Our crews walk outdoor electrical substations to read meters and look for hot joints. We want a small wheeled robot that patrols the yard by itself, day and night, and does this round for them.

1. Volume and cost: 100 robots a year, in the middle price class. We are a small sheet-metal and machining firm, with money for only a few small moulding tools.
2. Driving: gravel, concrete and wet grass, with ramps up to 20 degrees, at 1 m/s or more on the level. It must turn round in a passage 1 m wide.
3. Size: at most 800 mm long, 650 mm wide and 900 mm high in any pose, and at most 75 kg. It must clear 75 mm high cable covers between its wheels.
4. Cameras: it carries one zoom and one thermal camera, which we supply, each up to 50 × 70 × 100 mm and 0.3 kg. They look the same way, all round without a stop, and from 25 degrees below the horizon to 80 above. A stored view must come back within half a degree. The cameras must not sag when power is cut, and must see in rain.
5. Energy: five hours on a charge at an average of 150 W. Our docks charge 36 V batteries at 5 A, through two contacts 90 mm apart and 182 mm above the ground. One person must be able to change the battery without lifting the robot.
6. Weather: IP55, outdoors all year.
7. Safety: an emergency stop on the body. The robot must stop when it touches something ahead, and before it drives into an open cable trench, forwards or backwards.
8. Link: live pictures over our 5.8 GHz site network.

# The design

**Turning inside a metre**

The 1 m passage and the 650 mm width decide the chassis. I want tyres of about 300 mm for gravel. If they steer by 30 degrees, each sweeps 300 × sin 30 + 106 × cos 30 = 242 mm of width, which leaves 650 − 2 × 242 = 166 mm of hull between a pair. That is too narrow for the battery. Two driven wheels with castors would fit, but with half the weight on the driven pair, a 20 degree ramp needs a grip of tan 20 / 0.5 = 0.73, and wet grass doesn't offer that. So all four wheels are driven and fixed, and the robot steers by skidding.

Skidding favours a short wheelbase. With 320 mm there is 20 mm between the tyres. The track is 484 mm, which makes 590 mm over the tyres. Their corners swing at √(310² + 295²) = 428 mm, so the robot turns within 0.86 m.

I budget 60 kg, but the pieces add up to about 68 kg, so I size for 68. A 20 degree ramp asks 68 × 9.81 × sin 20 × 0.15 / 4 = 8.6 N m a wheel. Turning on the spot is harder: with every tyre sliding at a grip of 0.8, it asks at most 0.8 × 167 N × 0.15 m = 20 N m. A 200 W, 3000 rpm servo gives 0.64 N m, and through a 40:1 reducer at 90% that is 23 N m, rated 22. If one wheel carries half the robot, its tyre slips at 40 N m, below the drive's 50 N m peak. At 75 rpm the speed is 1.18 m/s.

There is no suspension. Pneumatic tyres take small bumps, and on rough ground one wheel will sometimes run light.

The reducer should not carry the wheel, so each wheel has its own stub axle in two 6204 bearings. I size it for half the weight on one wheel while it skids: 334 N up and 267 N sideways at 150 mm radius. That puts (267 × 150 + 334 × 22) / 24 + 334 = 2.3 kN on the outer bearing, against about 6.5 kN static. The axle is 42CrMo4. Its weakest place in torsion is the 14 mm end, where the keyseat leaves a round core of 11 mm: 50 N m gives about 190 MPa there, before the keyseat's notch, whose effect on fatigue is still to be worked out. The housing bolts to the hull wall, and the screws for housing and reducer are driven from outside, so no screw has to be reached from behind the drive.

**A hull that lets the battery out**

At 150 W, five hours is 750 Wh. A 36 V, 27 Ah lithium iron phosphate pack holds 972 Wh, so a fifth can stay in reserve. It weighs 9.5 kg and belongs low. I put it in the floor on a screwed belly plate. A battery loaded from above would mean lifting off the shell each time. Without its screws the plate hangs on four keyhole studs; drawn 8 mm rearward, it comes down and slides out under the tail. Plate, screw heads and pack stand 4 + 2.75 + 84 = 91 mm high under a floor at 95 mm.

The hull is 4 mm 5052 aluminium sheet, laser-cut, bent and welded, which needs no tool of its own. The white cover is thermoformed ASA over one simple tool. Injection moulding a 670 mm cover isn't worth its tool at 100 a year. The bumper, lamp housings and rear cover are printed in nylon powder. Only the wheel's blue ring and hubcap are injection moulded: they are small, and there are 400 of each a year.

The plastic carries no camera loads. Four posts pass through it, from a bent bridge on the hull to the foot of the head.

**A head that stays where it points**

A lifting mast would see over more equipment. But the head already reaches 780 mm when the cameras tilt, so the height limit leaves a mast only 120 mm of lift. I use a fixed pedestal.

The cameras sit in two pods, one on each end of a hollow cross shaft, roughly balanced about it. Pan is endless through a 24-way slip ring; tilt runs from 30 degrees down to 90 up. A planetary reducer would need a brake on each axis to hold without power. A single-start worm of module 1 and 16 mm pitch diameter has a lead angle of atan(1/16) = 3.6 degrees and holds by friction. With a 2:1 belt and 60 teeth the ratio is 120:1.

A 20 m/s gust on one pod that looks straight up makes about 240 Pa × 1.2 × 0.018 m² × 0.143 m = 0.7 N m, and I allow as much again for the seals. The stepper gives 0.12 N m at 1200 rpm, so at 40% efficiency the head has 0.12 × 120 × 0.4 = 5.8 N m at 60 degrees a second. I rate it 5, with 10 at low speed. Under a 3 g knock the turning part of the head, 9.4 kg, loads the upper of its two 6007 bearings with 277 N × 120 / 19 = 1.7 kN, well inside its 10 kN.

The bronze wheels are bought, because a throated wheel needs a hob of its own. The worm's bracket pivots on a dowel, and an eccentric pin sets the mesh, so wear, and errors of up to 0.15 mm in the centre distance, can be taken up. With 0.05 mm of play at 30 mm radius the head moves 0.1 degree.

The head halves and pedestal are sand-cast A356, then bored; die casting would need large tools. The pod tubes are sawn from an extrusion. Each window has a wiper. Its blade presses with 1.2 N at 41 mm, which asks at most 0.05 N m of a 0.15 N m motor. A heater ring keeps off mist.

**Seeing, stopping and wiring**

A laser scanner looks out through a slot under the head, and a radar through the shell's front. Four laser sensors watch the ground in the tyres' tracks, 587 mm ahead of the front axle and 516 mm behind the rear one. From full speed at 1.84 m/s² with 50 ms of delay, the robot needs 59 + 378 = 437 mm.

There are two stop buttons. With only the one at the rear, 389 mm up, one would have to bend to it, so a second stands between the uprights' tops, 779 mm up. Their contacts, in series on two channels, feed a safety relay, which takes the torque from both wheel drivers, closes the brakes and opens the contactor in the drivers' supply. A hollow rubber edge on the bumper blocks forward drive only, so the robot can back away.

The hull's leads to the head end in one screwed plug, on loops that let it be drawn out by 200 mm. Camera leads run up the hollow spindle and out through the cross shaft, with slack for the tilt. The radio bridge stands between two uprights, above the hull. If it and the uprights' tops stood 25 mm further forward, the pods would pass them by only about 5 mm and could catch a finger, which needs 25; as they stand, about 30 mm is left.

The hull is welded and coated first. Then come sensors, axle units, fuse block, tray, bridge and uprights. The shell is lowered over the uprights, with the lower stop's and the radio's leads on loops long enough to plug in while it is raised. The radio, the upper stop on its bar, the finished head, battery and wheels follow.

**What the brief gets**

- Volume: every process suits 100 a year, with two small moulds, one large but simple forming tool, casting patterns and an extrusion die. Cost: not costed; parts and labour must be priced before release.
- Speed and turning: met, 1.18 m/s and 0.86 m, which leaves 70 mm on each side for drift as it skids round. The full-width touch edge asked for below will swing at √(358² + 295²) = 464 mm and leave only 36 mm, so the turn is to be tested with it.
- Ramps: torque is met, 8.6 of 22 N m a wheel. The smooth tyres need a grip of tan 20 = 0.36, and I estimate that the robot tips at 29 degrees; both are to be tested, the grip on gravel and wet grass. If the tyres slip there, treaded ones must replace them.
- Size: met, 699 × 590 × 780 mm of 800 × 650 × 900. Mass: about 68 kg of 75, to be weighed.
- Clearance: met on unloaded tyres, 84 mm at the drain valve's rubber lips, which leaves 9 mm for the tyres to settle. Whether they keep within that at 167 N each is to be measured.
- Camera size: 50 × 70 mm just fits the pod's inner radius of 48 mm, as its upper corners reach √(25² + 40²) = 47 mm, but it then runs into the leads, which are drawn 35 mm above the lens axis. The buyer must say where the sockets and fixing holes lie, so that leads and sled can be matched to them.
- Camera movement: met, with endless pan and a tilt from 30 degrees down to 90 up, where 25 and 80 are asked. View all round: missed, because the uprights and the radio hide about 44 degrees behind the robot from each camera when it looks level; the robot must turn on the spot to see there. Is that enough for the buyer? If not, the uprights and all they carry need another place, though a stop button 779 mm up hides a few degrees wherever it stands. Aim: 0.1 degree is gear play alone; the whole head, its hold without power and the view in rain are to be tested.
- Running time: met by calculation for a new, warm pack: 972 / 150 = 6.5 h to empty, or 5.2 h with a fifth in reserve. What a cold or aged pack gives is to be tested; if it falls short of five hours, the pack must grow. A full charge takes 27 / 5 = 5.4 h, longer than a required patrol. The pack can't be charged in frost, so it has a 60 W heater, fed by the dock before a cold charge. From −20 °C to 5 °C its 9.5 kg, at about 1 kJ/(kg K), take 9.5 × 25 / 0.06 = 3960 s, or 66 minutes before losses; to be tested.
- Dock contacts: drawn as asked, 90 mm apart and 182 mm up on unloaded tyres. They sink as the tyres settle, so the buyer must say how much height the dock forgives.
- Battery change: to be tested. On flat concrete 4 mm is left before the tyres settle, and on bare gravel it fails. So the robot is to come with two bevelled 20 mm boards to drive onto, which aren't in the model yet and leave 24 mm; whether the pack then slides out over loose stones is to be tested.
- IP55 and radio range: to be tested. How hot the closed hull gets in summer sun has to be worked out.
- Emergency stop: met, with two buttons. The upper one is within reach from behind and from both sides. From the front one must reach over the turning head, which is to be tested.
- Touch: missed at the tyres and above the bumper, because the edge is only 264 mm long and 18 mm high. Touch sensing must cover the full 590 mm and the front above, head included, yet spare the lamps, the cameras' view and the sensor beams. At the edge, 19 mm of give is left after it trips, and a stop from 0.25 m/s takes 17. That would leave 8 ms for reaction, not the 50 ms reckoned for trenches, so the robot slows to 0.15 m/s near obstacles, where delay and braking take 8 + 6 = 14 mm. Down a ramp, where it brakes at only 1 m/s², they would take 8 + 11 = 19 mm and leave nothing, so there it slows to 0.1 m/s, which needs 5 + 5 = 10 mm. Both are to be tested.
- Trenches: met by calculation on the level both ways, with 79 mm to spare in reverse. Down a 20 degree ramp the same braking needs 125 + 228 = 353 N, and the rear wheels lift at about 347 N. So the robot goes down ramps at 0.3 m/s at most and brakes there at 1 m/s², which needs 68 + 228 = 296 N, a grip of 296 / (667 × cos 20) = 0.47, and 15 + 45 = 60 mm. That is to be tested, and so is an emergency stop on a ramp, when the brakes close at once.

One more weak spot remains. The headlights are small and have no metal heat sink, so their light and the heat of their LEDs are to be tested. They shine only ahead, and no lamp turns with the head. Is the yard lit well enough to read meters at night? If not, the pods need a lamp.

The model that follows doesn't have the wider touch sensing yet: what carries it in front of the tyres and the head, and what shape keeps it out of the beams and the view, has to be worked out. That, the buyer's answers, and the open sums and tests hold up its release.

design.py (build123d, millimetres) builds the pieces and their assembly, and ends with product, the parts list, where each made piece names the folder of its shop programs. Its other words: bodies: what moves as one, the first standing still; joins: how the copies of a body hold; joints: a tree, each at 0 in the pose drawn; couples: gears, screws, belts and cables; rolls: how it runs on the floor; cables: drawn only; order: each copy with the way it comes from, and how far; show: about six seconds of the product at work; along: threaded on before the wire is fixed; yearly: how many are made in a year; spec: the ratings, loads, sizes and flows of such a product; drives: what moves each axis; tools: tool points with their payload. Part 1 of 5:

FILE: design.py
"""Substation inspection robot: four driven wheels, skid steering, and a pan-tilt head with a zoom and a thermal camera."""
import math
from functools import cache

from build123d import *

# The front is -y and the robot's left is +x. Body pieces have their origin on the floor, midway between the axles.

X, Y, Z = Vector(1, 0, 0), Vector(0, 1, 0), Vector(0, 0, 1)
SIDES = (-1, 1)  # right, left
UP, DOWN = (Align.CENTER, Align.CENTER, Align.MIN), (Align.CENTER, Align.CENTER, Align.MAX)
PITCH = {1.6: 0.35, 2: 0.4, 3: 0.5, 4: 0.7, 5: 0.8, 6: 1, 8: 1.25}  # ISO metric coarse
CORE = {3: 2.5, 4: 3.3, 5: 4.2, 6: 5, 8: 6.8}  # tap drills
CLEAR = {1.6: 1.8, 3: 3.4, 4: 4.5, 5: 5.5, 6: 6.6, 8: 9}  # ISO 273 medium
CLINCH = {3: (4.2, 6.3, 1.5), 4: (5.4, 7.9, 2), 5: (6.4, 8.7, 2), 6: (8.7, 11, 4)}  # shank, body, height
WASHER = {4: (4.3, 9, 0.8), 5: (5.3, 10, 1)}  # ISO 7089
SCREW_SEAL = {4: (4.5, 7, 1), 5: (5.7, 9, 1)}  # bonded seals
SEAT = 0.01  # k6 on a bearing seat
COMPOUND = 0.02  # H7 round an outer ring, with room for retaining compound
SLIP = 0.03  # off a shaft or spigot that slides in
FLAT = 0.5  # under a set screw
DOWEL, DOWEL_IN, REAM = 5, 6, 0.2  # the dowel, how far it enters what it locates, and what the drill leaves for a reamer
RUBBER_LEFT, FOAM_LEFT = 0.8, 2 / 3  # of a gasket's thickness, when it is squeezed

# Wheels
TYRE_D, TYRE_W, TRACK, WHEELBASE = 300, 106, 484, 320
AXLE_Z = TYRE_D / 2
RIM_T, RIM_SEAT_R, RIM_LIP_R, RIM_DEPTH, RIM_BEND = 3, 63.5, 79, 41, 4  # bead seat of a 5 inch rim
RING_R, CAP_R, CAP_FACE, CAP_T, CAP_BAND = 76, 64, 51, 3, (80, 38, 1.5)
HUB_PILOT, HUB_D, HUB_CIRCLE, CLIPS, CLIP_TURN, CLIP_BARB, CLIP_W, CLIP_RETURN = 45, 98, 80, 4, 45, 1.2, 20, 60
VALVE_D, VALVE_GRIP, VALVE_R, VALVE_Z, VALVE_FOOT = 7, 0.2, 54, (22, 44), 70  # behind the hubcap

# Axle unit; z runs outward from the tub wall's inner face
GEAR_FACE, FLANGE_A, FLANGE_B, BARREL_END, HOUSING_D, WAIST_D, BARREL_D = -59, 12, 14, 56, 88, 60, 56
GEAR_PILOT, GEAR_CIRCLE, GEAR_SHAFT, GEAR_REACH, GEAR_FLANGE = 50, 70, 14, 35, 8  # 60 mm planetary reducer
WALL_CIRCLE, WALL_TURN = 76, 20
WHEEL_BEARING, WHEEL_BEARING_Z, WHEEL_SEAL = (20, 47, 14), (8, 32), (25, 40, 7)  # 6204
BEARING_END = WHEEL_BEARING_Z[1] + WHEEL_BEARING[2]
AXLE_START, AXLE_STEP, HUB_START, HUB_L, COUPLING_D, COUPLING_L = -23, 2.5, 58, 30, 28, 53.5
AXLE_WASHER = (8.4, 23, 4)  # DIN 6340, hardened: it bridges the hub's bore
COUPLING_KEY, HUB_KEY = (5, 22, -10.5), (6, 25, 72.5)  # DIN 6885 A: width, length, middle
KEY_DEPTH = {5: (3, 2.3), 6: (3.5, 2.8)}  # in the shaft, in the hub

# Tub
PLATE, TUB_X, FLOOR_Z, TUB_TOP, END_Y, END_BEND, RAMP = 4, 185, 95, 314, 328, 8, 45
NOSE, TAIL = (212, 111, 234), (248, 118, 262)  # end of the side wall, half width of the end wall, start of the ramp
RIM_Z, HATCH_X, HATCH_Y, REAR_HATCH_Y = TUB_TOP + PLATE, 164, (-282, 128), (228, 296)
TAIL_PORTS = {"sonar": (18, 88, 182), "contact": (20, 45, 182)}  # thread, x, z
SWITCH_U, SWITCH_Z, HULL_VENT = 50, (290, 250), (12, 17, 7, 10)  # key and reset in the left rear cheek, the vent in the right: thread, cap, height, length
DROP_SENSOR, DROP_PORTS = (12, 17, 3, 45), ((90, 165), (106, 138))  # thread, collar, height, length; x and z in the front and rear ramps
WEDGE_D, WEDGE_REACH, WEDGE_KEY, WEDGE_LEAN, WEDGE_TURN = 24, 11, (20, 16), 30, 38  # the spots fall in the tyres' tracks, 587 before the front axle and 516 behind the rear
DOOR, DOOR_Z, DOOR_OPENING, DOOR_SCREW = (212, 112), 256, (178, 78), (80, 48)  # the service door in the tail
FUSE_PLATE, FUSE_PLATE_Y = (190, 104), 226  # it hangs from the rim plate behind the door
FUSE_BLOCK, FUSE_BLOCK_X, FUSE_BLOCK_HOLES = (70, 60, 40), -40, (41, 0)
CONTACTOR, CONTACTOR_X, CONTACTOR_HOLES = (50, 50, 56), 50, (31, 0)
RADAR, RADAR_Y, RADAR_HOLES = (60, 22, 30), -297, (37, 0)  # it looks through the shell's front

# Shell: foot corners of the left half from front to rear, the lean of each face, the top, the edge radius
SHELL_Z, SHELL_T, BOND = 320, 3, 0.5
HUMP = ([(123, -335), (207, -178), (207, 112)], (36, 21, 12, 18), 412, 8)
SKIRT = ([(120, -260), (211, -166), (211, 260), (130, 335)], (20, 20, 12, 22, 24), 370, 6)
PLINTH = ([(57, -255), (165, -54), (165, 92)], (39, 7, 31, 30), 435, 6)
PANEL_W, PANEL_T, PANEL_END, INSERT_T, INSERT_BLEND, SLOT, SLOT_Z = 166, 2, -196, 3, 16, (134, 7), 425.5
COVER = ([(144, 12), (144, 326)], (10, 25, 20), 423, 6)
TROUGH, TROUGH_Y, TROUGH_LEAN = (90, 16), 110, 35  # between the uprights: width and depth, front end
COVER_BOSSES = [(s * 105, y) for s in SIDES for y in (125, 262)]
DECK_HOLE, CABLE_HOLE, SCAN_WINDOW, SILL, SCAN_PANE = (146, 112, 294), 40, (148, -175, -162), 5, (144, 15)  # width, front, rear
BLOCK_X, BLOCK_YS, BLOCK = 195, (-105, 60, 230), (30, 16)
MOUNT_Y, MOUNT_Z, MOUNT_D, MOUNT_L, WHIP_OUT, WHIP_L, WHIP_D = -142, 353, 20, 34, 26, 382, 10
MOUNT_THREAD, MOUNT_BORE, SMA, COAX = 14, 8.5, (6.35, 0.706, 5.7), 2.5  # M14 x 1; the RP-SMA jack's 1/4-36 thread, its pitch and its drill
STOP_Z = 389
GROMMETS = ((6, [(0, 0, 3)], PLATE), (16, [(1.5, 1.5, 5), (-3.2, 0.5, COAX), (0, -3.2, COAX)], SHELL_T), (10, [(0, 0, 4)], SHELL_T))  # hole, its cables, wall

# Lamps and bumper
LAMP_Y, LAMP_X, LAMP_Z, LAMP_H, LENS, LAMP_BOARD, LAMP_DEPTH = -300, (130, 184), 274, 50, (47, 44, 2), (30, 26), 12
LAMP_BOARD_X, LAMP_FIXINGS, LAMP_WIRE_U, LAMP_PLUG = 163, ((28, -17), (56, 17)), 42, (0, -8.5)  # the fixings lie below and above the wire's channel
BUMPER, BUMPER_Z, BUMPER_TAB, BUMPER_SLOT = [(138, -330), (170, -272), (170, -240)], (118, 140), (58, 46, 96, -327), (48, 12, 14)
SAFETY_EDGE, EDGE_FOOT, EDGE_WALL = (264, 18, 28), (10, 4), 2.5
BUMPER_SCREW_X, BUMPER_SCREW_Z = (-105, -35, 35, 105), 133

# Battery, tray and bridge
BATTERY, BATTERY_PLAY, BATTERY_SCREW, BATTERY_NICHE = (270, 212, 84), 1.5, (110, 80), (80, 40, 45)  # lowered on the belly plate, it passes under the tub; its plug lies in the niche
THIN, TRAY_Y, TRAY_Z, TRAY_FOOT, TRAY_STUD = 2, 100, 240, 162, (153, 80)
BELLY, BELLY_GASKET, BELLY_SCREW, BELLY_PITCH, BELLY_GRIP = (322, 266), 2, (150, 122), (45, 40), (130, 50)
HANGER_Y, HANGER_D, HANGER_NECK, BELLY_SLIDE = 62, 8, (4.5, 8), 8  # without its screws the plate hangs on four studs, until it is drawn rearward
BATTERY_Z = FLOOR_Z - BELLY_GASKET * RUBBER_LEFT
DRIVER, DRIVER_Z, DRIVER_STUD = (124, 60, 32), 279, (70, 20)
COMPUTER, COMPUTER_AT, COMPUTER_HOLES = (116, 150, 52), (-66, 0), (40, 83)
CONVERTER, CONVERTER_AT, CONVERTER_HOLES = (58, 60, 32), (42, 52), (0, 36)
IMU, IMU_AT, IMU_HOLES = (30, 30, 16), (102, 52), (0, 21)
POWER_BOARD, POWER_AT, POWER_HOLES, BOARD_T, STANDOFF = (116, 90), (66, -48), (53, 40), 1.6, 8
POWER_PLUGS = {"battery": (-49, 30), "charger": (-49, 10), "right driver": (-50, -6), "computer": (-42, -20), "head": (-28, -34), "converter": (-14, 34), "safety relay": (27, 35), "contactor": (32, 27),
               "key": (45, 20), "reset": (52, 6), "left driver": (38, -4), "edge": (20, -36), "right lamp": (48, -28), "left lamp": (48, -16)}
BRIDGE_Z, BRIDGE_X, BRIDGE_FOOT, BRIDGE_L, BRIDGE_SCREW = 361, 136, 182, 184, (173, 70)
FOOT_SLOT = 2  # the left foot of tray and bridge is slotted, for the scatter of four bends
SAFETY_RELAY, SAFETY_RELAY_AT, SAFETY_RELAY_HOLES = (100, 84, 23), (56, -54), (57, 0)
SCANNER, SCANNER_Y, SCANNER_HOLE, POST_D = (50, 70), -128, 20, 16

# Uprights
UPRIGHT_X, UPRIGHT_T, UPRIGHT_HOLE, UPRIGHT_HOLE_Y, UPRIGHT_HOLE_Z = 78, 6, 44, 199, (548, 632)
CROSS_Y, FOOT_Z = (131, 227), RIM_Z + 20
UPRIGHT = [(123, FOOT_Z), (234, FOOT_Z), (234, 720), (214, 753), (165, 753), (165, 590), (121, 540)]  # the upper front edge stands back, so that the pods leave room for a finger at any tilt
FOOT_BAR, FOOT_BAR_Y, FOOT_BOLT_X, FOOT_SCREW_Z = (20, 40), (152, 206), 55, (10, 30)
RADIO_Y, RADIO_Z, RADIO_SCREWS, RADIO_WIRE = (180, 251), (522, 690), [(222, 590), (190, 674), (222, 674)], (-63, 206)
STOP_BAR, STOP_BAR_AT, STOP_BAR_SCREWS = (40, 12), (209, 691), [(199, 697), (219, 697)]  # above the radio, it carries the upper stop
TOP_STOP, TOP_STOP_HOLES, STOP_WIRE = (68, 68, 52), (41, 0), (63, 206)

# Head base
PAN_Y, BASE, BASE_R, BASE_BOLT, RISER_Z, RISER_H = -68, 180, 10, 74, 439, 30
RISER_RECESS, RISER_FLOOR, RISER_SCREW, RISER_SCREW_Z = (176, 10.5, 3), 9, (80, 50), 12
PEDESTAL, PEDESTAL_R, PEDESTAL_FLANGE, PEDESTAL_H, CAST_WALL, DRAFT = 160, 66, 11, 81, 5, 1
DECK_GASKET, BASE_GASKET, BASE_SPACER = 6, 3, (6.4, 12, 2)  # foam; posts and spacers carry the bolts' force
PEDESTAL_Z = RISER_Z + RISER_H + BASE_SPACER[2]
PAN_FACE, PAN_BOSS_D, PAN_BOSS_H, PAN_BEARING, PAN_SEAL, PAN_SPACER = 69, 76, 119, (35, 62, 14), (45, 62, 8), 5  # 6007
PAN_SEAT = PAN_FACE + 3
PAN_STACK = 2 * PAN_BEARING[2] + PAN_SPACER
PAN_PRELOAD = 0.15  # the inner rings stand this much closer than the outer, so the lock nut preloads the pair back to back
PAN_BORE = PAN_BEARING[1] + COMPOUND
SPINDLE_BORE, SPINDLE_FLANGE, SPINDLE_CIRCLE, SPINDLE_PILOT = 23, (68, 10), 56, 30
SPINDLE_LEDGE, FLOOR_RIM, FLOOR_T, NECK_FOAM = (72, 2), (578, 12), 2.5, (9, 6)  # the head's floor: z and height of its rim, its wall, and its foam strip
SLIP_POST, SLIP_CIRCLE, SLIP_L, SOCKET_AT = 40, 32, 50, (-46, 0)
BREATHER, BREATHER_AT = 3, (46, -20)  # the pedestal breathes into the hull

# Head
TILT_Z, DRUM_R, DRUM_X, NECK_R, NECK_Z, NECK_BAND, SEAM, TOP_PAD = 670, 80, 82, 79, -116, 20, (3, 3.5), (56, 2.5)
HEAD_WALL, SEAM_SCREW, SEAM_GRIP, SEAM_POCKET = 6, (75, -57), 8, 12
SEAM_BARREL = (6, 5.5)  # the sleeve nut's hole, and how far it goes on into the right half
CREST_X, CREST_ANGLE = 10, 33  # the plug beside the seam, in the port for the leak test
TILT_BEARING, TILT_BEARING_X, TILT_SEAL, TILT_BOSS_D, TILT_FACE, PILLAR_D = (25, 47, 12), 61, (25, 40, 7), 60, 53, 14  # 6005
BAR_X, YOKE, YOKE_Z, YOKE_SCREW, TIE, TIE_Z, TIE_SCREW = 70, (70, 12), -44, 20, (40, 10), 43, 10
SHAFT_END, SHAFT_BORE, SHAFT_PORT_X, FLANGE_KEY = 105, 14, -42, (6, 14, 92.5)
TILT_RANGE, STOP_PIN, STOP_PIN_X, STOP_PIN_SEAT = (-30, 90), (8, 32), -55, 8  # the pin meets the yoke bar and the tie bar 7 degrees beyond the range
HEAD_BOARD, HEAD_BOARD_Y, HEAD_BOARD_HOLES, HEAD_STANDOFF = (124, 52), 8, (56, 14), 5
HEAD_PLUGS = {"right pod": (-50, 1), "left pod": (-34, 1), "supply": (-16, 1), "pan motor": (2, 1), "pan encoder": (17, 1), "tilt encoder": (45, 1), "tilt motor": (-34, -1)}  # x, and rear or front edge

# Worm drive of pan and tilt; z is the wheel's axis, and the worm lies along x
MODULE, TEETH, PRESSURE, BACKLASH, WORM_D, WORM_L, WHEEL_W, WHEEL_HUB, WHEEL_BORE = 1, 60, 20, 0.025, 16, 22, 10, (50, 16), 35
LEAD, WORM_Y, HELIX = math.pi * MODULE, (MODULE * TEETH + WORM_D) / 2, math.degrees(math.atan(MODULE / WORM_D))
DRIVE_FACE, BLOCK_L, BLOCK_W, BLOCK_LOW, SCOOP_R, WORM_BEARING, WORM_BEARING_X = 22, 60, 30, -15, 32, (8, 22, 7), (-28, 22.5)  # 608
BLOCK_SCREWS, READER_SCREWS, PLATE_SCREW = [(-14, 44), (14, 44)], [(-8, -45), (8, -45)], 11
BLOCK_DOWELS, READER_DOWELS = [(23, 44)], [(0, -45)]  # in reamed holes: the block's pivot, and what holds the encoder's air gap
ECCENTRIC_AT, ECCENTRIC_D, ECCENTRIC_THROW, ECCENTRIC_SOCKET = (-23, 44), 7, 0.3, (3, 3.5)  # it swings the worm 0.15 into or out of mesh; the block's screws then clamp it
WHEEL_KEY, RING_TOP, RING_D, NUT = (6, 14, 0), 25, 52, (52, 9)  # KMK 7 lock nut, M35 x 1.5
MOTOR_PLATE_T, MOTOR_OUT, STEPPER, STEPPER_L, STEPPER_HOLES, STEPPER_PILOT = 3, 4, 42, 40, 31, 22  # NEMA 17
BELT_PITCH, BELT_TEETH, BELT_W, BELT_CENTRES, PULLEY_TEETH, PULLEY_X, PULLEY_L = 2, 72, 6, 41.5, (40, 20), 34.5, 16  # GT2
MOTOR_AT = (WORM_Y + MOTOR_OUT, -math.sqrt(BELT_CENTRES**2 - MOTOR_OUT**2))

# Pods; z points ahead along the lens, and y is up
POD_X, POD_W, POD_R, POD_L, POD_WALLS, BEZEL_R, BEZEL_T, BACK_T, GASKET_T = 143, 84, 51, 124, (6, 3), 54, 11, 8, 1
POD_SCREWS, WINDOW, APERTURE = [(0, 46), (35, 29), (35, -29), (-35, -29), (-35, 29)], (48, 3), 42
BEZEL_Z = POD_L / 2 + GASKET_T * RUBBER_LEFT
POD_FLANGE, POD_HUB, POD_PILOT, POD_CIRCLE, POD_SEAL = (66, 5), (42, 17), (36, 3), 54, (25, 32, 4)
SLED, SLED_TOP, SLED_SCREW_X, CAMERA_SCREWS = (50, 8, 92), -30, 15, [(s * 15, z) for s in SIDES for z in (-22, 18)]
POD_VENT, WINDOW_HEATER = (8, 12, 5, 8), (46, 62, 0.5)  # in the back: thread, cap, height, length; round the window, behind the bezel
SHADE_L, SHADE_T, SHADE_X, SHADE_LOW, SHADE_KNEE, SHADE_TOP, SHADE_SCREW = 174, 2, 52, -34, 35, 65, 48
SHADE_BAR = (SHADE_X - SHADE_T - POD_W / 2, 25, 112)
WIPER_Y, WIPER_L, WIPER_W, WIPER_PARK, WIPER_HUB, WIPER_SCREW, WIPER_REACH, BLADE = -41, 64, 8, 42, (12, 13), 4.5, 9, (1, 44, 3.7)
CARRIER, CARRIER_Z, BLADE_PIN, BLADE_FLOAT = (4, 44, 6.5), 1.8, (1.5, 5.85), 0.7  # the blade rocks and floats on a pin in the arm
BLADE_SPRING = dict(wire=0.3, outer=3.6, active_coils=5, free_length=7, fitted_length=4)  # 1.2 N


def frame(origin, z=Z, x=None):
    return Location(Plane(origin=origin, z_dir=z, x_dir=x))


def circle_of(d, count=4, start=45):
    return [(d / 2 * math.cos(a), d / 2 * math.sin(a)) for a in (math.radians(start + 360 * k / count) for k in range(count))]


def corners(half, at=(0, 0)):
    return sorted({(at[0] + i * half[0], at[1] + j * half[1]) for i in SIDES for j in SIDES})


def both_sides(half):
    return [*half, *[(-x, y) for x, y in half[::-1]]]


def tan(angle):
    return math.tan(math.radians(angle))


def chamfered(line):
    """A lathe outline of (diameter, z) or (diameter, z, chamfer) as points (radius, z)."""
    points, out = [Vector(p[0] / 2, p[1]) for p in line], []
    for k, (p, v) in enumerate(zip(line, points)):
        out += [v + (points[j % len(points)] - v).normalized() * p[2] for j in (k - 1, k + 1)] if len(p) > 2 else [v]
    return [(v.X, v.Y) for v in out]


def half_section(line):
    with BuildSketch(Plane.XZ) as section:
        with BuildLine():
            Polyline(*chamfered(line), close=True)
        make_face()
    return section.sketch


def outline(points, plane=Plane.XY, radius=0):
    with BuildSketch(plane) as shape:
        with BuildLine():
            Polyline(*points, close=True)
        make_face()
        if radius:
            fillet(shape.vertices(), radius)
    return shape.sketch


def bent(points, t, radii, plane):
    """The section of bent sheet: one face runs through the points, and the metal lies to its left."""
    face = [Vector(p) for p in points]
    left = [Z.cross(b - a).normalized() for a, b in zip(face, face[1:])]
    back = [p + (a + b) * (t / (1 + a.dot(b))) for p, a, b in zip(face, left[:1] + left, left + left[-1:])]
    with BuildSketch(plane) as section:
        with BuildLine():
            Polyline(*face, *back[::-1], close=True)
        make_face()
        for k, r in enumerate(radii, 1):
            outer, inner = (face[k], back[k]) if left[k - 1].cross(left[k]).Z > 0 else (back[k], face[k])
            fillet(section.vertices().sort_by_distance(inner)[0], r)
            fillet(section.vertices().sort_by_distance(outer)[0], r + t)
    return section.sketch


def hole(at, along, d, depth, **more):
    return dict(at=tuple(at), along=tuple(along), d=d, depth=depth, **more)


def tapped(at, along, size, length, through=False):
    return hole(at, along, CORE[size], length + 3 * PITCH[size] + through, tap=size, tap_depth=length + 2 * PITCH[size] * through)


def reamed(at, along, d, length):
    return hole(at, along, d - REAM, length + 1, ream=(d, length), point=0.18)


def drill(holes):
    """Cuts plain, tapped, countersunk, counterbored and reamed holes out of the piece in hand."""
    for h in holes:
        d, depth = h["d"], h["depth"]
        line = [(d, -depth), (0, -depth - (0 if h.get("flat") else h.get("point", 0.3) * d))]
        if "tap" in h:
            line = [(h["tap"], 0), (h["tap"], -h["tap_depth"]), (d, -h["tap_depth"]), *line]
        elif "countersink" in h:
            line = [(h["countersink"], 0), (d, (d - h["countersink"]) / 2), *line]
        elif "counterbore" in h or "ream" in h:
            wide, deep = h.get("counterbore") or h["ream"]
            line = [(wide, 0), (wide, -deep), (d, -deep), *line]
        else:
            line = [(d, 0), *line]
        place = frame(h["at"], -Vector(h["along"]))
        revolve(place * half_section([(0, 0), *line]), Axis(h["at"], h["along"]), mode=Mode.SUBTRACT)


def keyseat(shaft_d, key, middle=None):
    """A DIN 6885 A keyseat on the +x side of a shaft along z."""
    width, length, at = key
    with BuildSketch(Plane.YZ.offset(shaft_d / 2 - KEY_DEPTH[width][0])) as seat:
        with Locations((0, at if middle is None else middle)):
            SlotOverall(length, width, rotation=90)
    return seat.sketch


def keyway(bore, width):
    with BuildSketch() as way:
        Rectangle(bore / 2 + KEY_DEPTH[width][1], width, align=(Align.MIN, Align.CENTER))
    return way.sketch


def turned(line, holes=()):
    with BuildPart() as piece:
        revolve(half_section(line), Axis.Z)
        drill(holes)
    return piece.part


# ---------------------------------------------------------------- tub

AXLES = [frame((s * (TUB_X - PLATE), e * WHEELBASE / 2, AXLE_Z), X * s, Z) for s in SIDES for e in SIDES]  # right front, right rear, left front, left rear
RAMP_WAY = Vector(0, math.cos(math.radians(RAMP)), math.sin(math.radians(RAMP)))
RAMP_TANGENT = 2 * PLATE * tan(RAMP / 2)


def cheek(end):
    """The inner face of an end panel's wing, for y > 0: where it starts, its direction, and its flat length."""
    start, corner = Vector(TUB_X - PLATE, end[0]), Vector(end[1], END_Y - PLATE)
    way = (corner - start).normalized()
    return start, way, (corner - start).length - END_BEND * tan(way.get_angle(-X) / 2)


def cheek_x(end, y):
    start, way, _ = cheek(end)
    return start.X + (y - start.Y) * way.X / way.Y


def on_cheek(end, e, side, u, z):
    """A place on the outside of a cheek, u from the side wall, with z pointing outward."""
    start, way, _ = cheek(end)
    out = way.cross(Z)
    p = start + way * u + out * PLATE
    return frame((side * p.X, e * p.Y, z), (side * out.X, e * out.Y, 0), Z)


def on_nose(side, u, z):
    return on_cheek(NOSE, -1, side, u, z)


def on_ramp(x, z, e=-1):
    return frame((x, e * ((NOSE, TAIL)[e > 0][2] + (z - FLOOR_Z) / tan(RAMP)), z), (0, e * RAMP_WAY.Z, -RAMP_WAY.Y), X * -e)


def through(place, d, depth=PLATE + 1):
    return hole(place.position, -place.z_axis.direction, d, depth)


TRAY_STUDS = [frame((x, y, FLOOR_Z)) for x, y in corners(TRAY_STUD)]
DRIVER_STUDS = [frame((s * TUB_X, y, z), X * -s) for s in SIDES for y, z in corners(DRIVER_STUD, (0, DRIVER_Z))]
WALL_SCREWS = [a * Pos(x, y, PLATE) for a in AXLES for x, y in circle_of(WALL_CIRCLE, start=WALL_TURN)]
REDUCER_SCREWS = [a * Pos(x, y, PLATE) for a in AXLES for x, y in circle_of(GEAR_CIRCLE)]  # driven from outside, through wall and housing
BUMPER_SCREWS = [on_ramp(x, BUMPER_SCREW_Z) for x in BUMPER_SCREW_X]
LAMP_WIRES, EDGE_WIRE = [on_nose(s, LAMP_WIRE_U, LAMP_Z) for s in SIDES], on_ramp(0, BUMPER_SCREW_Z)
LAMP_SCREWS = [on_nose(s, u, LAMP_Z + z) for s in SIDES for u, z in LAMP_FIXINGS]
DROP_SEATS = [on_ramp(s * x, z, e) * Rot(0, 0, 90 + s * e * WEDGE_TURN) for e, (x, z) in zip(SIDES, DROP_PORTS) for s in SIDES]  # x points up the ramp and outward
SWITCH_SEATS, VENT_SEAT = [on_cheek(TAIL, 1, 1, SWITCH_U, z) for z in SWITCH_Z], on_cheek(TAIL, 1, -1, SWITCH_U, SWITCH_Z[0])


BELLY_BOLTS = corners(BELLY_SCREW) + corners((BELLY_PITCH[0], BELLY_SCREW[1])) + corners((BELLY_SCREW[0], BELLY_PITCH[1]))
HANGERS, BATTERY_Y = corners((BELLY_SCREW[0], HANGER_Y)), -BELLY_SLIDE / 2
DRAIN, DRAIN_Y = GROMMETS[0], (BATTERY[1] + BATTERY_PLAY) / 2  # behind the battery, at the hull's lowest place


def rounded(size, radius, z=0):
    with BuildSketch(Plane.XY.offset(z)) as shape:
        RectangleRounded(*size, radius)
    return shape.sketch


def battery_opening(z):
    return rounded((BATTERY[0] + 2 * BATTERY_PLAY, BATTERY[1] + 2 * BATTERY_PLAY + BELLY_SLIDE), 6, z)


def keyholes():
    with BuildSketch() as holes:
        with Locations(*[(x, y - BELLY_SLIDE / 2) for x, y in HANGERS]):
            SlotCenterToCenter(BELLY_SLIDE, HANGER_NECK[0] + 1, rotation=90)
        with Locations(*[(x, y - BELLY_SLIDE) for x, y in HANGERS]):
            Circle(HANGER_D / 2 + 0.5)
    return holes.sketch


def make_belly_plate():
    wide, long = BELLY_GRIP
    with BuildPart() as plate:
        with BuildSketch():
            RectangleRounded(*BELLY, 11)
            with Locations((0, BELLY[1] / 2)):
                RectangleRounded(wide, 2 * long, 11)
            with Locations((0, BELLY[1] / 2 + long / 2)):  # the grip
                SlotOverall(wide - 30, long / 2, mode=Mode.SUBTRACT)
            with Locations((0, DRAIN_Y)):
                Circle(DRAIN[0] / 2, mode=Mode.SUBTRACT)
        extrude(amount=PLATE)
        extrude(keyholes(), PLATE, mode=Mode.SUBTRACT)
        with Locations(*BELLY_BOLTS, *corners(BATTERY_SCREW, (0, BATTERY_Y))):
            Hole(CLEAR[5] / 2)
    return plate.part


def make_belly_gasket():
    with BuildPart() as gasket:
        extrude(rounded(BELLY, 11), BELLY_GASKET)
        extrude(battery_opening(0), BELLY_GASKET, mode=Mode.SUBTRACT)
        with Locations(*BELLY_BOLTS):
            Hole(CLEAR[5] / 2)
        extrude(keyholes(), BELLY_GASKET, mode=Mode.SUBTRACT)
    return gasket.part


def ramp_foot(end):
    """Where the ramp's flat begins, for y > 0, and its half width there."""
    foot = Vector(0, end[2], FLOOR_Z) + RAMP_WAY * RAMP_TANGENT
    return foot, cheek_x(end, foot.Y)


def gusset(end):
    """Welded in, it closes the floor between the tongue and the wing."""
    foot, half = ramp_foot(end)
    with BuildPart() as piece:
        extrude(outline([(0, 0), (TUB_X - PLATE - half, 0), (0, foot.Y - end[0])]), PLATE / 2, both=True)
    return piece.part


def make_nose_gusset():
    return gusset(NOSE)


def make_tail_gusset():
    return gusset(TAIL)


def make_tub():
    side, bend = TUB_X, PLATE
    with BuildPart() as tub:
        section = bent([(-side, TUB_TOP), (-side, FLOOR_Z), (side, FLOOR_Z), (side, TUB_TOP)], PLATE, (bend, bend), Plane.XZ.offset(NOSE[0]))
        extrude(section, NOSE[0] + TAIL[0], dir=Y)
        for e, end in zip(SIDES, (NOSE, TAIL)):  # floor tongue, bend and ramp
            start, way, length = cheek(end)
            foot, half = ramp_foot(end)
            out = way.cross(Z)
            corner = [start + way * length + (out.rotate(Axis.Z, out.get_angle(Y) * k / 3) - out) * END_BEND for k in range(4)]  # it follows the end panel's bend
            tongue = [(half, e * end[0]), (half, e * (end[2] - RAMP_TANGENT))]
            extrude(outline(both_sides(tongue), Plane.XY.offset(FLOOR_Z)), PLATE, dir=Z)
            root = outline([(-half, FLOOR_Z), (half, FLOOR_Z), (half, FLOOR_Z + PLATE), (-half, FLOOR_Z + PLATE)], Plane.XZ.offset(-e * (end[2] - RAMP_TANGENT)))
            revolve(root, Axis((0, e * (end[2] - RAMP_TANGENT), FLOOR_Z + PLATE + bend), X * e), RAMP)
            slope = Plane((0, e * foot.Y, foot.Z), X * e, (0, -e * RAMP_WAY.Z, RAMP_WAY.Y))
            extrude(outline(both_sides([(half, 0), *[(p.X, (p.Y - foot.Y) / RAMP_WAY.Y) for p in corner]]), slope), PLATE, dir=slope.z_dir)
        extrude(battery_opening(FLOOR_Z), PLATE, mode=Mode.SUBTRACT)
        drill([hole((x, y, FLOOR_Z), Z, CLINCH[5][0], PLATE) for x, y in BELLY_BOLTS] + [hole((x, y, FLOOR_Z), Z, HANGER_D, PLATE) for x, y in HANGERS])
        drill([through(a * Pos(0, 0, PLATE), BARREL_D + 0.6) for a in AXLES] + [through(p, CLEAR[6]) for p in WALL_SCREWS] + [through(p, CLEAR[5]) for p in REDUCER_SCREWS])
        drill([through(p * Rot(180, 0, 0), 5) for p in TRAY_STUDS] + [through(p * Rot(180, 0, 0), 4) for p in DRIVER_STUDS])  # clinch studs; the powder coat seals their heads
        drill([through(p, CLEAR[5]) for p in BUMPER_SCREWS] + [through(EDGE_WIRE, GROMMETS[0][0])])
        with BuildSketch(*DROP_SEATS):
            SlotOverall(*WEDGE_KEY)
        extrude(amount=-PLATE, mode=Mode.SUBTRACT)
    return tub.part


WEDGE_FACE = Pos(0, 0, -PLATE / 2) * Rot(0, WEDGE_LEAN, 0) * Pos(0, 0, WEDGE_REACH)


def make_sensor_wedge():
    """One on each side of a ramp aims a drop sensor, whose nut clamps both; the slot in the ramp clocks them."""
    with BuildPart() as wedge:
        with Locations(WEDGE_FACE):
            Cylinder(WEDGE_D / 2, 2 * WEDGE_REACH, align=DOWN)
        split(bisect_by=Plane.XY)
        with BuildSketch():
            SlotOverall(WEDGE_KEY[0] - 0.3, WEDGE_KEY[1] - 0.3)
        extrude(amount=0.2 - PLATE / 2)
        chamfer(wedge.edges().group_by(Axis.Z)[0], 0.3)
        drill([through(WEDGE_FACE, DROP_SENSOR[0] + 0.3, 2 * WEDGE_REACH)])
    return wedge.part


def end_panel(end, e, holes):
    start, way, length = cheek(end)
    low = FLOOR_Z + ((start + way * length).Y - end[2]) * tan(RAMP)
    inner = [(-e * start.X, e * start.Y), (-e * end[1], e * (END_Y - PLATE)), (e * end[1], e * (END_Y - PLATE)), (e * start.X, e * start.Y)]
    with BuildPart() as panel:
        extrude(bent(inner, PLATE, (END_BEND, END_BEND), Plane.XY.offset(low)), TUB_TOP - low, dir=Z)
        for s in SIDES:  # the wings reach down beside the ramp
            along, out = Vector(s * way.X, e * way.Y), Vector(s * way.Y, -e * way.X)
            wing = Plane((s * start.X, e * start.Y, 0), along, along.cross(Z))
            extrude(outline([(0, FLOOR_Z), ((end[2] - end[0]) / way.Y, FLOOR_Z), (length, low), (0, low)], wing), PLATE, dir=out)
        drill(holes)
    return panel.part


def make_nose():
    return end_panel(NOSE, -1, [through(p, CLEAR[4]) for p in LAMP_SCREWS] + [through(p, GROMMETS[0][0]) for p in LAMP_WIRES])


def on_tail(port):
    _, x, z = TAIL_PORTS[port]
    return [frame((v, END_Y, z), Y) for v in sorted({-x, x})]


DOOR_AT = frame((0, END_Y, DOOR_Z), Y, X)
DOOR_BOLTS = corners(DOOR_SCREW) + corners((0, DOOR_SCREW[1]))


def make_tail():
    ports = [through(p, size[0] + 0.3) for port, size in TAIL_PORTS.items() for p in on_tail(port)] + [through(p, 22.3) for p in SWITCH_SEATS] + [through(VENT_SEAT, HULL_VENT[0] + 0.3)]
    panel = end_panel(TAIL, 1, ports + [through(DOOR_AT * Pos(x, y), CLINCH[5][0]) for x, y in DOOR_BOLTS])
    with BuildPart() as tail:
        add(panel)
        extrude(DOOR_AT * rounded(DOOR_OPENING, 8), -PLATE, mode=Mode.SUBTRACT)
    return tail.part


def make_door():
    with BuildPart() as door:
        extrude(rounded(DOOR, 10), PLATE)
        with Locations(*DOOR_BOLTS):
            Hole(CLEAR[5] / 2)
    return door.part


def make_door_gasket():
    with BuildPart() as gasket:
        extrude(rounded(DOOR, 10), BELLY_GASKET)
        extrude(rounded(DOOR_OPENING, 8), BELLY_GASKET, mode=Mode.SUBTRACT)
        with Locations(*DOOR_BOLTS):
            Hole(CLEAR[5] / 2)
    return gasket.part


FUSE_PLATE_AT = frame((0, FUSE_PLATE_Y, DOOR_Z), Y, X)
FUSE_BOLTS = corners(FUSE_BLOCK_HOLES, (FUSE_BLOCK_X, 0)) + corners(CONTACTOR_HOLES, (CONTACTOR_X, 0))


def make_fuse_plate():
    """Its y points down, from the middle of the door."""
    with BuildPart() as plate:
        with BuildSketch() as flat:
            with Locations((0, DOOR_Z - TUB_TOP)):
                Rectangle(*FUSE_PLATE, align=(Align.CENTER, Align.MIN))
            fillet(flat.vertices().group_by(Axis.Y)[-1], 10)
        extrude(amount=-PLATE)
        with Locations(*FUSE_BOLTS):
            Hole(CLINCH[4][0] / 2)
    return plate.part


FOOTPRINT = both_sides([HUMP[0][0], (SKIRT[0][1][0], -171), *SKIRT[0][2:]])
BRIDGE_BOLTS = corners(BRIDGE_SCREW, (0, PAN_Y))
FOOT_BOLTS = [(s * FOOT_BOLT_X, y) for y in FOOT_BAR_Y for s in SIDES]
SHELL_BOLTS = [(s * BLOCK_X, y) for s in SIDES for y in BLOCK_YS]
RADAR_BOLTS = corners(RADAR_HOLES, (0, RADAR_Y))


def make_rim_plate():
    top = Plane.XY.offset(RIM_Z)
    with BuildPart() as plate:
        extrude(outline(FOOTPRINT, top, 8), PLATE, dir=-Z)
        front = [(110, HATCH_Y[0]), (HATCH_X, -196), (HATCH_X, HATCH_Y[1])]
        rear = [(HATCH_X, REAR_HATCH_Y[0]), (HATCH_X, 240), (116, REAR_HATCH_Y[1])]
        for hatch in (front, rear):
            extrude(outline(both_sides(hatch), top, 6), PLATE, dir=-Z, mode=Mode.SUBTRACT)
        for d, places in ((CLINCH[5][0], BRIDGE_BOLTS), (CLINCH[4][0], RADAR_BOLTS), (CLEAR[4], SHELL_BOLTS)):
            drill([hole((x, y, RIM_Z), -Z, d, PLATE) for x, y in places])
    return plate.part


def make_cross_member():
    """Welded onto the rim plate, it closes a box under the uprights."""
    front, rear = CROSS_Y
    with BuildPart() as member:
        extrude(bent([(rear, RIM_Z), (rear, FOOT_Z), (front, FOOT_Z), (front, RIM_Z)], PLATE, (PLATE, PLATE), Plane.YZ), TUB_X, both=True)
        drill([hole((x, y, FOOT_Z), -Z, CLINCH[6][0], PLATE, flat=True) for x, y in FOOT_BOLTS])
    return member.part


def foot_holes(places, z):
    with BuildSketch(Plane.XY.offset(z)) as holes:
        with Locations(*[p for p in places if p[0] < 0]):
            Circle(CLEAR[5] / 2)
        with Locations(*[p for p in places if p[0] > 0]):
            SlotCenterToCenter(FOOT_SLOT, CLEAR[5])
    return holes.sketch


def make_tray():
    inner, floor, under = BATTERY[0] / 2 + BATTERY_PLAY, FLOOR_Z + PLATE, TRAY_Z - THIN
    with BuildPart() as tray:
        hat = [(-TRAY_FOOT, floor), (-inner, floor), (-inner, under), (inner, under), (inner, floor), (TRAY_FOOT, floor)]
        extrude(bent(hat, THIN, (THIN,) * 4, Plane.XZ), TRAY_Y, both=True)
        extrude(foot_holes(corners(TRAY_STUD), floor), THIN, mode=Mode.SUBTRACT)
        drill([hole((x, y, floor + THIN), -Z, 11, THIN) for x, y in BELLY_BOLTS[-4:] + HANGERS])
        drill([hole((x, y, TRAY_Z), -Z, CLINCH[4][0], THIN) for x, y in TRAY_BOLTS] + [hole((x, y, TRAY_Z), -Z, CLINCH[3][0], THIN) for x, y in corners(POWER_HOLES, POWER_AT)])
    return tray.part


TRAY_BOLTS = corners(COMPUTER_HOLES, COMPUTER_AT) + corners(CONVERTER_HOLES, CONVERTER_AT) + corners(IMU_HOLES, IMU_AT)
POSTS = corners((BASE_BOLT, BASE_BOLT), (0, PAN_Y))
SCANNER_BOLTS = corners((SCANNER_HOLE, SCANNER_HOLE), (0, SCANNER_Y))
RELAY_BOLTS = corners(SAFETY_RELAY_HOLES, SAFETY_RELAY_AT)


def make_bridge():
    inner, under = BRIDGE_X - PLATE, BRIDGE_Z - PLATE
    with BuildPart() as bridge:
        hat = [(-BRIDGE_FOOT, RIM_Z), (-inner, RIM_Z), (-inner, under), (inner, under), (inner, RIM_Z), (BRIDGE_FOOT, RIM_Z)]
        extrude(bent(hat, PLATE, (PLATE,) * 4, Plane.XZ.offset(-PAN_Y)), BRIDGE_L / 2, both=True)
        extrude(foot_holes(BRIDGE_BOLTS, RIM_Z), PLATE, mode=Mode.SUBTRACT)
        for d, places in ((CLEAR[6], POSTS), (CLEAR[4], SCANNER_BOLTS), (CLINCH[4][0], RELAY_BOLTS), (CABLE_HOLE, [(SOCKET_AT[0], PAN_Y)])):
            drill([hole((x, y, BRIDGE_Z), -Z, d, PLATE, flat=True) for x, y in places])
    return bridge.part


POST_L = RISER_Z + RISER_RECESS[2] - BRIDGE_Z
POST = [(0, 0), (POST_D, 0, 0.5), (POST_D, POST_L, 0.5), (0, POST_L)]
POST_HOLES = [tapped((0, 0, 0), Z, 6, 15), tapped((0, 0, POST_L), -Z, 6, 15)]


def make_post():
    return turned(POST, POST_HOLES)


FOOT_SCREWS = [(y, FOOT_Z + z) for y in FOOT_BAR_Y for z in FOOT_SCREW_Z]


def make_upright():
    with BuildPart() as upright:
        extrude(outline(UPRIGHT, radius=5), UPRIGHT_T, dir=Z)
        with Locations(*[(UPRIGHT_HOLE_Y, z) for z in UPRIGHT_HOLE_Z]):
            Hole(UPRIGHT_HOLE / 2)
        with Locations(*STOP_BAR_SCREWS):
            Hole(CLEAR[5] / 2)
        with Locations(*FOOT_SCREWS, *RADIO_SCREWS):
            Hole(CLEAR[6] / 2)
    return upright.part


FOOT_BAR_HOLES = [tapped((s * UPRIGHT_X, 0, z), X * -s, 6, 12) for s in SIDES for z in FOOT_SCREW_Z] + [hole((s * FOOT_BOLT_X, 0, FOOT_BAR[1]), -Z, CLEAR[6], FOOT_BAR[1] + 1) for s in SIDES]


def make_foot_bar():
    with BuildPart() as bar:
        Box(2 * UPRIGHT_X, *FOOT_BAR, align=UP)
        drill(FOOT_BAR_HOLES)
    return bar.part


STOP_BAR_HOLES = [tapped((s * UPRIGHT_X, y - STOP_BAR_AT[0], z - STOP_BAR_AT[1]), X * -s, 5, 11) for s in SIDES for y, z in STOP_BAR_SCREWS] + [tapped((x, y, STOP_BAR[1]), -Z, 4, 8) for x, y in corners(TOP_STOP_HOLES)]


def make_stop_bar():
    with BuildPart() as bar:
        Box(2 * UPRIGHT_X, *STOP_BAR, align=UP)
        drill(STOP_BAR_HOLES)
    return bar.part


# ---------------------------------------------------------------- shell and covers


def facets(form, wall=0):
    """The side planes of a faceted block, from front to rear on the left, each facing outward."""
    foot, leans = [Vector(x, y, SHELL_Z) for x, y in form[0]], form[1]
    line = [Vector(0, foot[0].Y, SHELL_Z), *foot, Vector(0, foot[-1].Y, SHELL_Z)]
    planes = []
    for a, b, lean in zip(line, line[1:], map(math.radians, leans)):
        normal = (b - a).cross(Z).normalized() * math.cos(lean) + Z * math.sin(lean)
        planes.append(Plane(a - normal * wall, (b - a).normalized(), normal))
    return planes


def faceted(form, wall, low):
    """A block with leaning faces and rounded edges, wall inside the given outside."""
    with BuildPart() as block:
        with Locations((0, 0, low)):
            Box(600, 900, form[2] - wall - low, align=UP)
        planes = facets(form, wall)
        for plane in planes + [Plane((-p.origin.X, p.origin.Y, p.origin.Z), z_dir=(-p.z_dir.X, p.z_dir.Y, p.z_dir.Z)) for p in planes[1:-1]]:
            split(bisect_by=plane, keep=Keep.BOTTOM)
        fillet(block.edges().filter_by(lambda edge: edge.center().Z > low + 0.1), form[3] - wall)
    return block.part


def bedded(form, low):
    """The room for a block under what is bonded onto it: that rests on the top, and adhesive fills the gap on the slopes and edges."""
    foot, leans, top, radius = form
    return faceted((foot, leans, top - BOND, radius - 1), -BOND, low)


@cache
def shell_body(wall=0, low=SHELL_Z):
    with BuildPart() as body:
        for form, foot in ((HUMP, low), (SKIRT, low), (PLINTH, HUMP[2] - 12)):
            add(faceted(form, wall, foot))
    return body.part


def on_facet(form, k, side, y_or_x, z):
    """A place on facet k of a block, with z pointing outward."""
    plane = facets(form)[k]
    n, reach = plane.z_dir, plane.z_dir.dot(plane.origin) - plane.z_dir.Z * z
    at = (side * reach / n.X, y_or_x, z) if abs(n.X) > 0.1 else (y_or_x, reach / n.Y, z)
    return frame(at, (side * n.X, n.Y, n.Z), Y if abs(n.X) > 0.1 else X)


MOUNTS = [on_facet(SKIRT, 2, s, MOUNT_Y, MOUNT_Z) for s in SIDES]
MOUNT_HOLES = [through(p, MOUNT_THREAD + 0.5, SHELL_T + 2) for p in MOUNTS]
SHELL_HOLES = [(x, y, PLINTH[2], POST_D + 3) for x, y in POSTS] + [(SOCKET_AT[0], PAN_Y, PLINTH[2], CABLE_HOLE)] + [(x, y, SKIRT[2], 5) for x, y in COVER_BOSSES]


def shell_windows():
    """Each routed opening, seen from above, with the highest and lowest z of the cut. The scanner's leaves a sill over the deck."""
    deck = [(-UPRIGHT_X - 13, DECK_HOLE[1] + 3), (UPRIGHT_X + 13, DECK_HOLE[1] + 3), (UPRIGHT_X + 13, 240), (DECK_HOLE[0] / 2, 250), (DECK_HOLE[0] / 2, DECK_HOLE[2]), (-DECK_HOLE[0] / 2, DECK_HOLE[2]), (-DECK_HOLE[0] / 2, 250), (-UPRIGHT_X - 13, 240)]
    wide, front, rear = SCAN_WINDOW
    scan, sill = (outline(both_sides([(wide / 2, y), (wide / 2, rear)]), radius=4) for y in (front, front - SILL))
    return [(outline(deck, radius=4), SKIRT[2], SKIRT[2] - 5), (scan, PLINTH[2], HUMP[2] + 1), (sill, PLINTH[2], HUMP[2] + SILL)]


def make_shell():
    with BuildPart() as shell:
        add(shell_body())
        add(shell_body(SHELL_T, SHELL_Z - 1), mode=Mode.SUBTRACT)
        for window, top, low in shell_windows():
            extrude(Pos(0, 0, low) * window, top - low + 1, dir=Z, mode=Mode.SUBTRACT)
        drill([hole((x, y, z + 1), -Z, d, 14, flat=True) for x, y, z, d in SHELL_HOLES] + MOUNT_HOLES)
    return shell.part


def make_shell_block():
    length, high = BLOCK
    side = facets(SKIRT, SHELL_T)[2]
    x = lambda z: (side.z_dir.dot(side.origin) - side.z_dir.Z * (RIM_Z + z)) / side.z_dir.X - BLOCK_X
    with BuildPart() as block:  # glued into the shell; the step clears the gasket
        extrude(outline([(-7, 0), (8, 0), (8, 3), (x(3), 3), (x(high), high), (-7, high)], Plane.XZ), length / 2, both=True)
        drill([hole((0, 0, 0), Z, 5, 12, flat=True)])
    return block.part


def make_front_panel():
    top = HUMP[2]
    foot, knee = (HUMP[0][0][1] + tan(HUMP[1][0]), SHELL_Z + 1), (HUMP[0][0][1] + (top - SHELL_Z) * tan(HUMP[1][0]), top)
    with BuildPart() as panel:
        extrude(bent([foot, knee, (PANEL_END, top)], PANEL_T, (HUMP[3],), Plane.YZ), PANEL_W / 2, both=True)
    return panel.part


SLOT_AT = on_facet(PLINTH, 0, 1, 0, SLOT_Z)


def make_deck_insert():
    """It is bonded to the shell all over, and its foot sweeps out to the front panel."""
    knee, crest = ((on_facet(PLINTH, 0, 1, 0, z).position.Y - INSERT_T / math.cos(math.radians(PLINTH[1][0])), z) for z in (HUMP[2] + PANEL_T, SLOT_Z))
    half, foot = PLINTH[0][1][0] - (PLINTH[2] - SHELL_Z) * tan(PLINTH[1][2]), PANEL_END + BOND
    with BuildPart() as insert:
        add(faceted(PLINTH, -INSERT_T, HUMP[2]))
        with BuildSketch(Plane.YZ) as toe:
            Polygon((foot, HUMP[2]), (crest[0], HUMP[2]), crest, knee, (foot, knee[1]), align=None)
            fillet(toe.vertices().sort_by_distance(knee)[0], INSERT_BLEND)
        extrude(amount=PANEL_W / 2, both=True)
        add(bedded(PLINTH, HUMP[2] - 1), mode=Mode.SUBTRACT)
        front = both_sides([(PANEL_W / 2, HUMP[2]), (PANEL_W / 2, HUMP[2] + PANEL_T), (half, PLINTH[2] - 4), (half, RISER_Z + 1)])
        extrude(outline(front, Plane.XZ.offset(200)), 200 + PAN_Y + BASE / 2 + 2, dir=Y, mode=Mode.INTERSECT)
        with BuildSketch(Plane(SLOT_AT.position, X, -Y)):  # the slot runs level, as the beam does
            SlotOverall(*SLOT)
        extrude(amount=10, both=True, mode=Mode.SUBTRACT)
        drill([hole((x, y, RISER_Z), -Z, d, INSERT_T + 2, flat=True) for x, y, z, d in SHELL_HOLES if z == PLINTH[2]])
    return insert.part


def make_scan_window():
    with BuildPart() as window:  # glued behind the slot
        extrude(rounded(SCAN_PANE, 4), PANEL_T)
    return window.part


STOP_AT = on_facet(COVER, 2, 1, 0, STOP_Z)
UPRIGHT_W, UPRIGHT_SEAL_T = UPRIGHT[1][0] - UPRIGHT[-1][0], 3
UPRIGHT_SLOTS = [(s * (UPRIGHT_X + UPRIGHT_T / 2), UPRIGHT[1][0] - UPRIGHT_W / 2) for s in SIDES]


def trough(wall=0):
    """The hollow in the rear cover's top, which drains rearward, and wall more."""
    (wide, deep), grown = TROUGH, wall / math.cos(math.radians(TROUGH_LEAN))
    with BuildPart() as hollow:
        for z in (-deep - wall, 5):
            more = grown + z * tan(TROUGH_LEAN)
            with BuildSketch(Plane.XY.offset(COVER[2] + z)):
                with Locations((0, TROUGH_Y - more)):
                    Rectangle(wide + 2 * more, END_Y - TROUGH_Y + more, align=(Align.CENTER, Align.MIN))
        loft(ruled=True)
        fillet(hollow.edges().filter_by(lambda edge: edge.center().Z < COVER[2] and edge.center().Y < END_Y - 1), COVER[3] + wall)
    return hollow.part

def make_rear_cover():
    """Its front is a saddle that lies on the shell, so that the bead of sealant runs all round."""
    deck, steps = SKIRT[2], (HUMP, PLINTH)
    with BuildPart() as room:
        add(faceted(COVER, SHELL_T, deck - 1))
        add([*(faceted(form, -SHELL_T, deck - 2) for form in steps), trough(SHELL_T)], mode=Mode.SUBTRACT)
    with BuildPart() as cover:
        add(faceted(COVER, 0, deck))
        add([*(bedded(form, deck - 2) for form in steps), trough(), room.part], mode=Mode.SUBTRACT)
        with Locations(on_facet(HUMP, -1, 1, 0, deck).position):  # room for the formed corner and its bead
            Cylinder(SHELL_T / 2, 2 * TUB_X, rotation=(0, 90, 0), mode=Mode.SUBTRACT)
        with Locations(*[(x, y, deck) for x, y in COVER_BOSSES]):
            Cylinder(6, 18, align=UP)
        with Locations(*[(x, y, deck) for x, y in UPRIGHT_SLOTS]):
            Box(UPRIGHT_T + 1.5, UPRIGHT_W + 1.5, 60, align=UP, mode=Mode.SUBTRACT)
        drill([hole((x, y, deck), Z, 5, 12, flat=True) for x, y in COVER_BOSSES] + [through(STOP_AT, 22.3, SHELL_T + 1), hole((*RADIO_WIRE, COVER[2]), -Z, GROMMETS[1][0], SHELL_T + 1), hole((*STOP_WIRE, COVER[2]), -Z, GROMMETS[2][0], SHELL_T + 1)])
    return cover.part


def make_upright_seal():
    with BuildPart() as seal:  # glued under the rear cover, it closes round an upright
        with BuildSketch():
            RectangleRounded(UPRIGHT_T + 9, UPRIGHT_W + 12, 3)
            with Locations((0, 0.6)):
                RectangleRounded(UPRIGHT_T - 1.4, UPRIGHT_W - 2.6, 0.5, mode=Mode.SUBTRACT)
        extrude(amount=UPRIGHT_SEAL_T)
    return seal.part


MOUNT = [(MOUNT_BORE, -11), (MOUNT_THREAD, -11, 0.7), (MOUNT_THREAD, -2), (12.4, -2), (12.4, 0), (MOUNT_D, 0), (MOUNT_D, MOUNT_L, 3), (0, MOUNT_L), (0, WHIP_OUT + 5), (MOUNT_BORE, WHIP_OUT + 3.5)]
MOUNT_PORT = [hole((MOUNT_D / 2, 0, WHIP_OUT), -X, SMA[2], 10.5, tap=SMA[0], pitch=SMA[1], tap_depth=9)]


def make_antenna_mount():
    return turned(MOUNT, MOUNT_PORT)


def outside_nose():
    """The room that the tub's front takes, which trims what is screwed onto it."""
    start, way, _ = cheek(NOSE)
    rear = start + way.cross(Z) * PLATE - way * 20
    front = rear + way * ((END_Y - rear.Y) / way.Y)
    with BuildPart() as room:
        extrude(outline(both_sides([(front.X, -front.Y), (rear.X, -rear.Y)])), TUB_TOP, dir=Z)
        split(bisect_by=Plane(on_ramp(0, FLOOR_Z)), keep=Keep.BOTTOM)
    return room.part


LAMP_MIDDLE = sum(LAMP_X) / 2
LAMP_BOARDS = [frame((s * LAMP_BOARD_X, LAMP_Y + LAMP_DEPTH, LAMP_Z), -Y, X) for s in SIDES]
LAMP_BOARD_HOLES = [(-11, 0), (11, 0)]


def lamp_housing(side):
    face, nose = Plane((side * LAMP_MIDDLE, LAMP_Y, LAMP_Z), X, -Y), outside_nose()
    seat = Plane(LAMP_BOARDS[side > 0])
    with BuildPart() as housing:
        with BuildSketch(face):
            RectangleRounded(LAMP_X[1] - LAMP_X[0], LAMP_H, 7)
        extrude(amount=LAMP_Y + NOSE[0] + 3)
        add(nose, mode=Mode.SUBTRACT)
        with BuildSketch(face):
            RectangleRounded(LENS[0] + 0.4, LENS[1] + 0.4, 5.2)
        extrude(amount=-LENS[2], mode=Mode.SUBTRACT)
        with BuildSketch(face.offset(-LENS[2])):  # the reflector
            RectangleRounded(LENS[0] - 5, LENS[1] - 5, 3)
        with BuildSketch(seat.offset(BOARD_T)):
            RectangleRounded(LAMP_BOARD[0] + 1, LAMP_BOARD[1] + 1, 2)
        loft(ruled=True, mode=Mode.SUBTRACT)
        with BuildSketch(seat):
            RectangleRounded(LAMP_BOARD[0] + 1, LAMP_BOARD[1] + 1, 2)
        extrude(amount=BOARD_T, mode=Mode.SUBTRACT)
        with BuildSketch(seat):  # wire room behind the board
            RectangleRounded(14, 22, 3)
        extrude(amount=-12, mode=Mode.SUBTRACT)
        drill([through(on_nose(side, u, LAMP_Z + z) * Rot(180, 0, 0), 5, 9) for u, z in LAMP_FIXINGS] + [through(seat.location * Pos(x, y), 1.7, 8) for x, y in LAMP_BOARD_HOLES])
        way = LAMP_WIRES[side > 0]
        drill([through(way * Rot(180, 0, 0), 11, 3)])  # room for the grommet
        extrude(outline([(side * (LAMP_BOARD_X - 4), LAMP_Y + LAMP_DEPTH + 8), (side * (LAMP_BOARD_X + 7), LAMP_Y + LAMP_DEPTH + 8), (way.position.X + side * 12, way.position.Y - 2), (way.position.X - side * 2, way.position.Y + 4), (way.position.X - side * 5, way.position.Y - 3)], Plane.XY.offset(LAMP_Z)), 11, both=True, mode=Mode.SUBTRACT)
    return housing.part


def make_right_lamp_housing():
    return lamp_housing(-1)


def make_left_lamp_housing():
    return lamp_housing(1)


def make_lamp_lens():
    with BuildPart() as lens:
        with BuildSketch():
            RectangleRounded(*LENS[:2], 5)
        extrude(amount=LENS[2])
    return lens.part
